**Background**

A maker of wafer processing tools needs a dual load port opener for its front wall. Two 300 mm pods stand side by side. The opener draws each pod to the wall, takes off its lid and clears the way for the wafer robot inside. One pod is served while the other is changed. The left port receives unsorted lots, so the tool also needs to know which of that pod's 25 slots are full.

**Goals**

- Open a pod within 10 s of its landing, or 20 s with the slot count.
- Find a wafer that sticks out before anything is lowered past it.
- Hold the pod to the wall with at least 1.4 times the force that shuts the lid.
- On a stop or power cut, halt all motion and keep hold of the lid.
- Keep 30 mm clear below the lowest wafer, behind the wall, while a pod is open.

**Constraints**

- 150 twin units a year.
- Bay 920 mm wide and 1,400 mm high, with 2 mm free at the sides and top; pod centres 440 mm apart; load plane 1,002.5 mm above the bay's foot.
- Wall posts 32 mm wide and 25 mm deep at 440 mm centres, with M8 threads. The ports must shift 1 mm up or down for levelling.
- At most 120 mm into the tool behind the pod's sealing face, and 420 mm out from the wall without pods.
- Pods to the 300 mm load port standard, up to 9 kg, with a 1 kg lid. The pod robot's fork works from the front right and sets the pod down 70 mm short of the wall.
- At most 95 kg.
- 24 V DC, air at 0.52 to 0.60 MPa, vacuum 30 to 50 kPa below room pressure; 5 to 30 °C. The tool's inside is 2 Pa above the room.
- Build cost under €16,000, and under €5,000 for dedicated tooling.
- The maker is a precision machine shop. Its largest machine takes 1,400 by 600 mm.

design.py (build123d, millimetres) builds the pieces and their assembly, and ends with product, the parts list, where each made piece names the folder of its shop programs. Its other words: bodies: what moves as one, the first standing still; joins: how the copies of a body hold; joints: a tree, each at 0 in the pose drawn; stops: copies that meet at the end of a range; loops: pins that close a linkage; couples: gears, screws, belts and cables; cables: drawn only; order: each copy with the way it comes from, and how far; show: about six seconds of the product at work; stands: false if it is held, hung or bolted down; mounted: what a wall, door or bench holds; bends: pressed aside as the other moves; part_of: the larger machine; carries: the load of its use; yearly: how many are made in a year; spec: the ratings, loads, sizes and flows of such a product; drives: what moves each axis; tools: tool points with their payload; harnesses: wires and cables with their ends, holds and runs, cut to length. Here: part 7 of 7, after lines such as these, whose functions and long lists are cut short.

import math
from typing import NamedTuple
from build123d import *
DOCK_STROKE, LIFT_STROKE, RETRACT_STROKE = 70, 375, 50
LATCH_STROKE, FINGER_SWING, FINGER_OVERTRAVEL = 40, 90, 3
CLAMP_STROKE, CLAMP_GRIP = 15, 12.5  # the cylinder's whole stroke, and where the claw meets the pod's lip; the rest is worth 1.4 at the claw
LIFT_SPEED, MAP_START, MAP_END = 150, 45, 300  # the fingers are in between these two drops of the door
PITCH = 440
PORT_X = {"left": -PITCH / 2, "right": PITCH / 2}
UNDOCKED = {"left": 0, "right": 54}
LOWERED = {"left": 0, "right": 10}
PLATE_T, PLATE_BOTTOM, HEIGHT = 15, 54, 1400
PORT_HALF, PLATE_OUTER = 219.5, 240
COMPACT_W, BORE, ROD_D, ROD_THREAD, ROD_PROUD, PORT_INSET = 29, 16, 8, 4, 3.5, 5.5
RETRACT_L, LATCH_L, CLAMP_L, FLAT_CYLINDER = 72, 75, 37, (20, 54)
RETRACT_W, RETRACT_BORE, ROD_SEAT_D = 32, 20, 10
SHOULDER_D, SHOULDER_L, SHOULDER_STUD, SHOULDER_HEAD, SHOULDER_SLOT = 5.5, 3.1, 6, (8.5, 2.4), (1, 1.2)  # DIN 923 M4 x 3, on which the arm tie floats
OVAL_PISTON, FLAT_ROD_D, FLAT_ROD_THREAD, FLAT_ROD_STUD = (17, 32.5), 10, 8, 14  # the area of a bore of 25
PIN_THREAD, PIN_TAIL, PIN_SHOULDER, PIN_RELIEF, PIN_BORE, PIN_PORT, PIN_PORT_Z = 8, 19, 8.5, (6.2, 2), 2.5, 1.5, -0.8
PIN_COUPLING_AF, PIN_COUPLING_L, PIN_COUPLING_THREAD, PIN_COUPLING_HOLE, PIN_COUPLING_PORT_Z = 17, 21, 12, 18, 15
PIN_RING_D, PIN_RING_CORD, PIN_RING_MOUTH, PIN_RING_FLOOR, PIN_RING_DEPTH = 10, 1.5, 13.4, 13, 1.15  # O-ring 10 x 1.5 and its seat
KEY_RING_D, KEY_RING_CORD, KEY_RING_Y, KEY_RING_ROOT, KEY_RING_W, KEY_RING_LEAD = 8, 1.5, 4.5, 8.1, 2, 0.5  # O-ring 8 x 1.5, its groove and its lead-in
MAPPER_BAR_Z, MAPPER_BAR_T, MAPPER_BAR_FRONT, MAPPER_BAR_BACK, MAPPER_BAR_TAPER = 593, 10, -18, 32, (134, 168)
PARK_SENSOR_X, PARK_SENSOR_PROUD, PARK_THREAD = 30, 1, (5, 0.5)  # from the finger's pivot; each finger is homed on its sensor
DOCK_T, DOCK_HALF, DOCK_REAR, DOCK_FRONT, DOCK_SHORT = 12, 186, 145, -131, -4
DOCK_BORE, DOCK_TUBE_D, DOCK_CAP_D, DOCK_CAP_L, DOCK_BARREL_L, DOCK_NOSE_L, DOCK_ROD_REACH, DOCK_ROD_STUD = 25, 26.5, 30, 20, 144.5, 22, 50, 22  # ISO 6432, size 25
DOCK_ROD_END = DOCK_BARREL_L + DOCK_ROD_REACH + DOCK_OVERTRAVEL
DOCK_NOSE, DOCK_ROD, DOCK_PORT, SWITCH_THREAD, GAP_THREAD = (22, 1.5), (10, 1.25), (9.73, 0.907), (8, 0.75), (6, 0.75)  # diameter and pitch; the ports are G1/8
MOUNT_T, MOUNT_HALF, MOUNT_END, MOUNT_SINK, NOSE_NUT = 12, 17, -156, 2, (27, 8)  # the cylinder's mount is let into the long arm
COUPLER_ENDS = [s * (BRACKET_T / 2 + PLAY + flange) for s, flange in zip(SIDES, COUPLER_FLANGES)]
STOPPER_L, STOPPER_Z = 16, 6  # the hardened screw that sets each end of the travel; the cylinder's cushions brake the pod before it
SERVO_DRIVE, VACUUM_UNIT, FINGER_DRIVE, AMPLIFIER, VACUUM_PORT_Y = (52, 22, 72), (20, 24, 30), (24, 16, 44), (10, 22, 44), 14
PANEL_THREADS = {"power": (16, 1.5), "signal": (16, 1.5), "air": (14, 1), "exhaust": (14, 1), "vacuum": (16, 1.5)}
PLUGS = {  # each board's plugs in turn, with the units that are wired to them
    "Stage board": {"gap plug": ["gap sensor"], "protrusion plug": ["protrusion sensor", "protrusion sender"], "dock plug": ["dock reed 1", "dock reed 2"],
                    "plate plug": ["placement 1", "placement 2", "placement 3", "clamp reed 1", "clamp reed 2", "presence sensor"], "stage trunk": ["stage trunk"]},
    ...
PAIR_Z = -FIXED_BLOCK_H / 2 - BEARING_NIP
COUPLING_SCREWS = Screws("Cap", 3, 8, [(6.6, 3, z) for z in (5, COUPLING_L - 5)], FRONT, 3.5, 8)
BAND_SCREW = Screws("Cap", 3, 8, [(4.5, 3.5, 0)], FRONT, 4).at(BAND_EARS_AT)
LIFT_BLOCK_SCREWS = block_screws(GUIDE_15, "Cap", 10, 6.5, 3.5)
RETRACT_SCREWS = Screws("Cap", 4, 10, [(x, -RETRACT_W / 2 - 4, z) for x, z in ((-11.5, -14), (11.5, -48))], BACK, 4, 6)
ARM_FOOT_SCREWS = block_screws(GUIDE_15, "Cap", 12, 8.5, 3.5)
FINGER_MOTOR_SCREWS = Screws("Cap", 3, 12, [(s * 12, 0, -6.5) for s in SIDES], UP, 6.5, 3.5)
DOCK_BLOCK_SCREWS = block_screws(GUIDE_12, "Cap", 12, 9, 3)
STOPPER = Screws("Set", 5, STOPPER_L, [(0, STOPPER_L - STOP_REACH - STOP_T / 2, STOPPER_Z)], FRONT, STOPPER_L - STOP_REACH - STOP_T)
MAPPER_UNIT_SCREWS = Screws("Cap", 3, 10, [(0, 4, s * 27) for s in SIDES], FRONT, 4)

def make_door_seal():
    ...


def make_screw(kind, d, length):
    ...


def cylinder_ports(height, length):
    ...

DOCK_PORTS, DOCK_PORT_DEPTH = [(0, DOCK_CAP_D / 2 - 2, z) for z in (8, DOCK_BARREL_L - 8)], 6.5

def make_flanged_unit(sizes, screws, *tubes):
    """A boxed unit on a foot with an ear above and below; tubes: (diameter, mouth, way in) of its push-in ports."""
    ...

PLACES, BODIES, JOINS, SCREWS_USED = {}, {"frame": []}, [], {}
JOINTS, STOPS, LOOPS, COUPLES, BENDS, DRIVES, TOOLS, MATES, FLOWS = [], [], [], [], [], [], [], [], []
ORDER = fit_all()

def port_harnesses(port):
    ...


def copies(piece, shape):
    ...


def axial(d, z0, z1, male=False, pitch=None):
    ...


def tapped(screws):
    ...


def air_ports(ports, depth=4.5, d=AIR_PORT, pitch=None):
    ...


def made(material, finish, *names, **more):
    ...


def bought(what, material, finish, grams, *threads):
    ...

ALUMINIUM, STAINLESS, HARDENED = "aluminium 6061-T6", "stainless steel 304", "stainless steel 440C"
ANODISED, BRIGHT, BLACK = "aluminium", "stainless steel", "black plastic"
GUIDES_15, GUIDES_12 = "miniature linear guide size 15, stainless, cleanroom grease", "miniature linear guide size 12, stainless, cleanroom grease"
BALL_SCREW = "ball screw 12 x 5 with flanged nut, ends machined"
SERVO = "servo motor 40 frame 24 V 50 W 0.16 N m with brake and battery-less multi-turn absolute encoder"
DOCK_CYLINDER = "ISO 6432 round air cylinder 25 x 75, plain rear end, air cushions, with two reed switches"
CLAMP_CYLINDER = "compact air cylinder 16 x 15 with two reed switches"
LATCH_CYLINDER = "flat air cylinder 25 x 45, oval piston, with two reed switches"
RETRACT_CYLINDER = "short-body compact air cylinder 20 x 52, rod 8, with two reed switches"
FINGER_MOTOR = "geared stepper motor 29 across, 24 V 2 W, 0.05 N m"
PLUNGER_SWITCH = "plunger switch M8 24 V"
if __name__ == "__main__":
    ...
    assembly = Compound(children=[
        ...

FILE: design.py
        *copies("Beam amplifier", make_flanged_unit(AMPLIFIER, MAPPER_UNIT_SCREWS)),  # Beam amplifier
        *copies("White door seal", make_door_seal()),  # White door seal
        *copies("Button screw M3x6", make_screw("Button", 3, 6)),  # Button screw M3x6
        *copies("Button screw M4x6", make_screw("Button", 4, 6)),  # Button screw M4x6
        *copies("Button screw M4x12", make_screw("Button", 4, 12)),  # Button screw M4x12
        *copies("Cap screw M2x8", make_screw("Cap", 2, 8)),  # Cap screw M2x8
        *copies("Cap screw M3x8", make_screw("Cap", 3, 8)),  # Cap screw M3x8
        *copies("Cap screw M3x10", make_screw("Cap", 3, 10)),  # Cap screw M3x10
        *copies("Cap screw M3x12", make_screw("Cap", 3, 12)),  # Cap screw M3x12
        *copies("Cap screw M3x16", make_screw("Cap", 3, 16)),  # Cap screw M3x16
        *copies("Cap screw M3x20", make_screw("Cap", 3, 20)),  # Cap screw M3x20
        *copies("Cap screw M3x35", make_screw("Cap", 3, 35)),  # Cap screw M3x35
        *copies("Cap screw M4x10", make_screw("Cap", 4, 10)),  # Cap screw M4x10
        *copies("Cap screw M4x12", make_screw("Cap", 4, 12)),  # Cap screw M4x12
        *copies("Cap screw M4x16", make_screw("Cap", 4, 16)),  # Cap screw M4x16
        *copies("Cap screw M4x20", make_screw("Cap", 4, 20)),  # Cap screw M4x20
        *copies("Cap screw M4x25", make_screw("Cap", 4, 25)),  # Cap screw M4x25
        *copies("Cap screw M5x12", make_screw("Cap", 5, 12)),  # Cap screw M5x12
        *copies("Cap screw M5x16", make_screw("Cap", 5, 16)),  # Cap screw M5x16
        *copies("Cap screw M5x20", make_screw("Cap", 5, 20)),  # Cap screw M5x20
        *copies("Cap screw M5x25", make_screw("Cap", 5, 25)),  # Cap screw M5x25
        *copies("Cap screw M5x30", make_screw("Cap", 5, 30)),  # Cap screw M5x30
        *copies("Cap screw M5x40", make_screw("Cap", 5, 40)),  # Cap screw M5x40
        *copies("Cap screw M8x30", make_screw("Cap", 8, 30)),  # Cap screw M8x30
        *copies("Countersunk screw M3x6", make_screw("Countersunk", 3, 6)),  # Countersunk screw M3x6
        *copies("Countersunk screw M3x8", make_screw("Countersunk", 3, 8)),  # Countersunk screw M3x8
        *copies("Countersunk screw M3x10", make_screw("Countersunk", 3, 10)),  # Countersunk screw M3x10
        *copies("Countersunk screw M4x10", make_screw("Countersunk", 4, 10)),  # Countersunk screw M4x10
        *copies("Countersunk screw M4x12", make_screw("Countersunk", 4, 12)),  # Countersunk screw M4x12
        *copies("Countersunk screw M6x20", make_screw("Countersunk", 6, 20)),  # Countersunk screw M6x20
        *copies("Hex screw M6x20", make_screw("Hex", 6, 20)),  # Hex screw M6x20
        *copies("Set screw M3x5", make_screw("Set", 3, 5)),  # Set screw M3x5
        *copies("Set screw M5x8", make_screw("Set", 5, 8)),  # Set screw M5x8
        *copies("Set screw M6x6", make_screw("Set", 6, 6)),  # Set screw M6x6
        *copies("Set screw M6x12", make_screw("Set", 6, 12)),  # Set screw M6x12
    ])

product = {
    "name": "Twin 300 mm pod opener",
    "yearly": 150,
    "part_of": "wafer processing tool",
    "pieces": {
        **made(ALUMINIUM, ANODISED, "Left main plate", "Right main plate", "Drive housing", "Door", "Docking plate"),
        **made(ALUMINIUM, ANODISED, "Base strip", "Jack block", "Foot block", "Cradle", "Splice strip", "Cable saddle", "Gap sensor holder",
               "Rail bed", "Fixed bearing block", "Bearing cap", "Top bearing block", "Motor bracket", "Nut holder", "Carriage", "Left cheek", "Right cheek", "Cylinder bridge",
               "Left door arm", "Right door arm", "Arm tie", "Hose bracket", "Hose anchor", "Hose cap", "Key block",
               "Mapper outrigger", "Mapper upright", "Mapper bar", "Mapper cover", "Mapper finger", "Stage back plate", "Long support arm", "Short support arm",
               "Long gusset", "Short gusset", "Dock cylinder mount", "Dock stop", "Clamp body", "Valve manifold", "Service panel"),
        **made(ALUMINIUM, "dark grey anodised aluminium", "Sill"),
        **made("aluminium 5052-H32", ANODISED, "Rear cover", "Door cover", "Arm cover", "Carriage hood", "Board shield", "Cable duct"),
        **made("aluminium 5052-H32", "grey anodised aluminium", "Motor hatch"),
        **made("aluminium 5052-H32", "dark grey anodised aluminium", "Cable tray"),
        **made("stainless steel 303", BRIGHT, "Seat boss", "Buffer post", "Clamp clevis"),
        **made("stainless steel 17-4PH", BRIGHT, "Latch key", "Key crank", "Link rod", "Latch link", "Latch dog"),  # cut from stock that is sold aged, H1025
        **made("stainless steel 303", BRIGHT, "Rod coupler", threads=[axial(DOCK_ROD[0], *COUPLER_ENDS, pitch=DOCK_ROD[1])]),
        **made("stainless steel 303", BRIGHT, "Registration pin", threads=[axial(8, -PIN_SHOULDER - PIN_RELIEF[1], -PIN_TAIL, male=True)]),
        **made("stainless steel 303", BRIGHT, "Pin coupling", threads=[axial(PIN_THREAD, PIN_RING_DEPTH, PIN_COUPLING_THREAD)]),
        **made(STAINLESS, BRIGHT, "Clamp hook", "Dock bracket"),
        **made(HARDENED, BRIGHT, "Kinematic pin"),
        **made("acetal (POM)", "white plastic", "Guide tab", "Cable clip", "Rod guide", "Loop guide"),
        **made("PEEK ESD", BLACK, "Door pad"),
        **made("rubber FKM", "light grey rubber", "Pod seal"),  # the seals are solid, 60 Shore A
        **made("rubber FKM", "black rubber", "Black door seal", folder="door_seal"),
        **made("rubber FKM", "white rubber", "White door seal", folder="door_seal"),

        **made("FR4", "green plastic", *PLUGS),
        "Lift rail": bought(GUIDES_15, HARDENED, BRIGHT, 580),
        "Lift block": bought(GUIDES_15, HARDENED, BRIGHT, 92, *tapped(LIFT_BLOCK_SCREWS)),
        "Retract rail": bought(GUIDES_15, HARDENED, BRIGHT, 122),
        "Retract block": bought(GUIDES_15, HARDENED, BRIGHT, 92, *tapped(ARM_FOOT_SCREWS)),
        "Long dock rail": bought(GUIDES_12, HARDENED, BRIGHT, 175),
        "Short dock rail": bought(GUIDES_12, HARDENED, BRIGHT, 94),
        "Dock block": bought(GUIDES_12, HARDENED, BRIGHT, 34, *tapped(DOCK_BLOCK_SCREWS)),
        "Lift buffer": bought("urethane collar 18 x 12 x 8, 90 Shore A", "rubber PU", "black rubber", 1.3),
        "Ball screw": bought(BALL_SCREW, HARDENED, BRIGHT, 430, axial(8, PAIR_Z, PAIR_Z - 10, True, 1)),
        "Ball nut": bought(BALL_SCREW, HARDENED, BRIGHT, 110),
        "Bearing lock nut": bought("bearing lock nut M8 x 1", STAINLESS, BRIGHT, 8, axial(8, 0, -8, pitch=1)),
        "Shaft coupling": bought("clamping disc coupling 20 x 30, bores 6 and 8", ALUMINIUM, ANODISED, 18, *tapped(COUPLING_SCREWS)),
        "Lift motor": bought(SERVO, ALUMINIUM, "black paint", 540),
        "Lift motor shaft": bought(SERVO, STAINLESS, BRIGHT, 18),
        **{f"Bearing {size} {ring} ring": {"bought": f"BEARING {size}"} for size in (608, 698) for ring in ("outer", "inner")},
        "Dock cylinder": bought(DOCK_CYLINDER, STAINLESS, BRIGHT, 200, axial(DOCK_NOSE[0], DOCK_BARREL_L, DOCK_BARREL_L + DOCK_NOSE_L, True, DOCK_NOSE[1]), *air_ports(DOCK_PORTS, DOCK_PORT_DEPTH, *DOCK_PORT)),
        "Dock piston": bought(DOCK_CYLINDER, STAINLESS, BRIGHT, 120, axial(DOCK_ROD[0], DOCK_ROD_END - DOCK_ROD_STUD, DOCK_ROD_END, True, DOCK_ROD[1])),
        "Nose nut": bought("cylinder mounting nut M22 x 1.5", STAINLESS, BRIGHT, 18, axial(DOCK_NOSE[0], 0, NOSE_NUT[1], pitch=DOCK_NOSE[1])),
        "Clamp cylinder": bought(CLAMP_CYLINDER, ALUMINIUM, ANODISED, 68, *air_ports(cylinder_ports(COMPACT_W, CLAMP_L))),
        "Clamp piston": bought(CLAMP_CYLINDER, STAINLESS, BRIGHT, 15, axial(ROD_THREAD, ROD_PROUD, ROD_PROUD - 10)),
        "Latch cylinder": bought(LATCH_CYLINDER, ALUMINIUM, ANODISED, 150, *air_ports(cylinder_ports(FLAT_CYLINDER[1], LATCH_L))),
        "Latch piston": bought(LATCH_CYLINDER, STAINLESS, BRIGHT, 58, axial(FLAT_ROD_THREAD, ROD_PROUD, ROD_PROUD + FLAT_ROD_STUD, male=True)),
        "Retract cylinder": bought(RETRACT_CYLINDER, ALUMINIUM, ANODISED, 135, *air_ports(cylinder_ports(RETRACT_W, RETRACT_L)), *tapped(RETRACT_SCREWS)),
        "Retract piston": bought(RETRACT_CYLINDER, STAINLESS, BRIGHT, 30, axial(ROD_THREAD, ROD_PROUD, ROD_PROUD - 10)),
        "Finger motor": bought(FINGER_MOTOR, STAINLESS, BRIGHT, 40, *tapped(FINGER_MOTOR_SCREWS)),
        "Finger motor shaft": bought(FINGER_MOTOR, STAINLESS, BRIGHT, 3),
        "Speed controller": bought("elbow speed controller M5, 4 mm tube, meter-out", "PBT-GF30", "dark grey plastic", 7, axial(5, 0, -3.5, male=True)),
        "Dock speed controller": bought("elbow speed controller G1/8, 4 mm tube, meter-out", "PBT-GF30", "dark grey plastic", 16, axial(DOCK_PORT[0], 0, -5.5, True, DOCK_PORT[1])),
        **{f"Fitting {tube}": bought(f"push-in fitting M5, {tube} mm tube", STAINLESS, BRIGHT, tube, axial(5, 0, -3.5, male=True)) for tube in (4, 6)},
        **{f"Bulkhead union {tube}": bought(f"push-in bulkhead union, {tube} mm tube outside, 6 mm inside", STAINLESS, BRIGHT, 4 * tube, axial(d, 0, -12, True, pitch))
           for tube, (d, pitch) in ((6, PANEL_THREADS["air"]), (8, PANEL_THREADS["vacuum"]))},
        "Solenoid valve": bought("latching solenoid valve 4/2, 10 wide, base mounted, 24 V 1 W", "PBT-GF30", "white plastic", 35),  # its first coil feeds line B
        "Dump valve": bought("soft-start dump valve 3/2, normally closed, with pressure switch, base mounted, 24 V 1 W", "PBT-GF30", "white plastic", 70),  # the switch closes at 0.45 MPa
        "Branch fitting": bought("push-in branch Y fitting M5, two 4 mm tubes", "PBT-GF30", "white plastic", 5, axial(5, 0, -3.5, male=True)),
        "Tie mount": bought("cable tie mount, screw fixed", "PA6", "white plastic", 0.5),
        "Vacuum valve": bought("latching vacuum solenoid valve 3/2, 24 V 1 W", "PBT-GF30", "white plastic", 40),
        "Vacuum switch": bought("vacuum switch 0 to -100 kPa, 24 V", "PBT-GF30", BLACK, 30),
        "Finger controller": bought("two-axis stepper controller 24 V 5 W, with home inputs and a separate motor supply", "PBT-GF30", BLACK, 25),
        "Servo drive": bought("servo drive 24 V 50 W, Modbus RTU", ALUMINIUM, "black paint", 120),
        "Power socket": bought("M12 panel socket 4-pin, 24 V 4 A", STAINLESS, BRIGHT, 18, axial(16, 0, -10, True, 1.5)),
        "Signal socket": bought("M12 panel socket 8-pin, 24 V 2 A", STAINLESS, BRIGHT, 18, axial(16, 0, -10, True, 1.5)),
        "Serial socket": bought("D-sub 9 panel socket", STAINLESS, BRIGHT, 8),
        "Board spacer": bought("spacer 6 x 4 for M3", "PA6", "white plastic", 0.1),
        "Dock reed switch": bought(DOCK_CYLINDER, STAINLESS, BLACK, 3, *tapped(BAND_SCREW)),  # with its steel band
        **{f"{name} reed switch": bought(unit, "PBT-GF30", BLACK, 3)
           for name, unit in (("Clamp", CLAMP_CYLINDER), ("Latch", LATCH_CYLINDER), ("Retract", RETRACT_CYLINDER))},
        "Lift sensor": bought("flat inductive proximity sensor 24 V, 2.5 mm to any metal", "PBT-GF30", BLACK, 8),  # the aluminium nut holder passes at 1 mm
        "Protrusion sensor": bought("flat through-beam photoelectric receiver 24 V, on while lit", "PBT-GF30", BLACK, 4),
        "Protrusion sender": bought("flat through-beam photoelectric sender 24 V", "PBT-GF30", BLACK, 4),
        "Park sensor": bought("inductive proximity sensor M5, 24 V, 1.5 mm to any metal", STAINLESS, BRIGHT, 3, axial(PARK_THREAD[0], 0, -MAPPER_BAR_T, True, PARK_THREAD[1])),  # the finger passes at 1 mm
        "Gap sensor": bought("diffuse photoelectric sensor M6, 24 V, on while clear", STAINLESS, "dark grey plastic", 9, axial(GAP_THREAD[0], -7, 5, True, GAP_THREAD[1])),
        "Presence sensor": bought("flat reflective photoelectric sensor 24 V", "PBT-GF30", BLACK, 5),
        "Placement switch": bought(PLUNGER_SWITCH, STAINLESS, BRIGHT, 6, axial(SWITCH_THREAD[0], 0, -DOCK_T, True, SWITCH_THREAD[1])),
        "Placement plunger": bought(PLUNGER_SWITCH, "PEEK", BLACK, 0.2),
        "Beam head": bought("through-beam sensor head M3, sender or receiver", STAINLESS, BRIGHT, 0.5, axial(3, -5, 3, male=True)),
        "Beam amplifier": bought("photoelectric sensor amplifier 24 V", "PBT-GF30", BLACK, 15),
        "Suction cup": bought("flat suction cup 38", "silicone", "light grey rubber", 2),
        **{f"{use} O-ring": {"bought": f"ORING {inside}x{cord}", "material": "rubber FKM", "finish": "black rubber"}
           for use, inside, cord in (("Pin", PIN_RING_D, PIN_RING_CORD), ("Key", KEY_RING_D, KEY_RING_CORD))},
        "Rod lock nut": {"bought": "ISO4035 M8", "material": STAINLESS, "finish": BRIGHT},
        "Stopper screw": bought("hardened stopper screw M5 x 16, flat end", HARDENED, BRIGHT, 2, axial(STOPPER.d, 0, -STOPPER_L, male=True)),
        "Shoulder screw": bought("DIN 923 shoulder screw M4 x 3", STAINLESS, BRIGHT, 2, axial(ROD_THREAD, 0, -SHOULDER_STUD, male=True)),
        "Stopper nut": {"bought": "ISO4035 M5", "material": STAINLESS, "finish": BRIGHT},
        "Coupler nut": {"bought": "ISO4035 M10x1.25", "material": STAINLESS, "finish": BRIGHT},
        "Spring pin": bought("ISO 8752 spring pin 3 x 14, hardened, 6.3 kN in double shear", "stainless steel 420", BRIGHT, 0.5),
        **{f"Dowel {d}x{length}": bought(f"ISO 8734 hardened stainless dowel pin {d} x {length}", HARDENED, BRIGHT, grams) for d, length, grams in ((3, 12, 0.65), (4, 10, 0.95), (4, 30, 2.9))},
        "Dowel 6x16": {"bought": "ISO2338 6x16", "material": STAINLESS, "finish": BRIGHT},
        **SCREWS_USED,
    },
    "bodies": BODIES,
    "joins": JOINS,  # threads on the carriage, door, mapper, docking plate and piston rods also get low-outgassing threadlocker
    "joints": JOINTS,
    "stops": STOPS,
    "loops": LOOPS,
    "couples": COUPLES,
    "bends": BENDS,
    "drives": DRIVES,
    "tools": TOOLS,
    # Each port, at its service panel: 24 V DC 2 A from the tool (power cable), air 0.52 to 0.60 MPa, piped exhaust, vacuum 30 to 50 kPa.
    #   +24M, 4 A fuse, two stop relays and a soft start: the servo drive (drive cable), and from it the lift's motor, brake and encoder (lift motor lead, encoder lead)
    #   +24S, 1 A fuse: five valves, the vacuum and pressure switches (valve leads), the lift's two sensors (lift sensor leads), and the 3.3 V converter
    #     by the stage cable and board: gap sensor, protrusion beam, dock reed switches, and the docking plate's presence, placement and clamp sensors
    #     by the lift's loop and the carriage board: retract and latch reed switches, beam amplifier, and the finger controller (mapper leads) with its park sensors (park leads)
    #   LOOP, which is +24S behind the tool's stop button and door interlock (signal cable): both relays, the dump valve (valve leads) and the fingers' motors (mapper leads)
    #   The tool's orders come by RS-232 (serial cable).
    "cables": [],
    "harnesses": [h for port in PORT_X for h in port_harnesses(port)],
    "order": ORDER,
    "show": [
        {"move": {"left clamp": CLAMP_GRIP, "left lift": -MAP_START, "right lift": LOWERED["right"]}, "seconds": 0.5},
        {"move": {"finger 1": FINGER_SWING, "finger 2": FINGER_SWING, "right retract": -RETRACT_STROKE}, "seconds": 0.7},
        {"move": {"left lift": -MAP_END, "right latch": LATCH_STROKE, "right dock": UNDOCKED["right"] - DOCK_STROKE}, "seconds": 1.4},
        {"move": {"finger 1": 0, "finger 2": 0, "right clamp": CLAMP_GRIP}, "seconds": 0.5},
        {"move": {"left lift": -LIFT_STROKE, "right dock": UNDOCKED["right"]}, "seconds": 0.8},
        {"move": {"right latch": 0}, "seconds": 0.5},
        {"move": {"right retract": 0}, "seconds": 0.6},
        {"move": {"right lift": LOWERED["right"] - LIFT_STROKE, "left lift": 0}, "seconds": 2},
        {"move": {"left retract": -RETRACT_STROKE}, "seconds": 0.6},
        {"move": {"left latch": LATCH_STROKE}, "seconds": 0.5},
        {"move": {"left dock": -DOCK_STROKE}, "seconds": 0.8},
        {"move": {"left clamp": 0}, "seconds": 0.4},
    ],
    "carries": [{"on": [f"Docking plate-{k}"], "newtons": 90} for k in (1, 2)],
    "stands": False,
    "mounted": ["Base strip-1", "Left main plate-1", "Right main plate-1"],
    "spec": {
        "size": [PITCH + 2 * PLATE_OUTER, None, HEIGHT],
        "grams": 76000,
        "volts": 24, "watts": 96, "wafer": 300, "bar": 6, "range_c": [5, 30],
        "mates": MATES,
        "flows": FLOWS,
        "work": [{"drive": f"{port} latch", "by": "fluid", "out": f"{port} key 1", "travel": 90, "newtons": 1700, "rated": 214} for port in PORT_X],  # and as much on key 2
    },
}
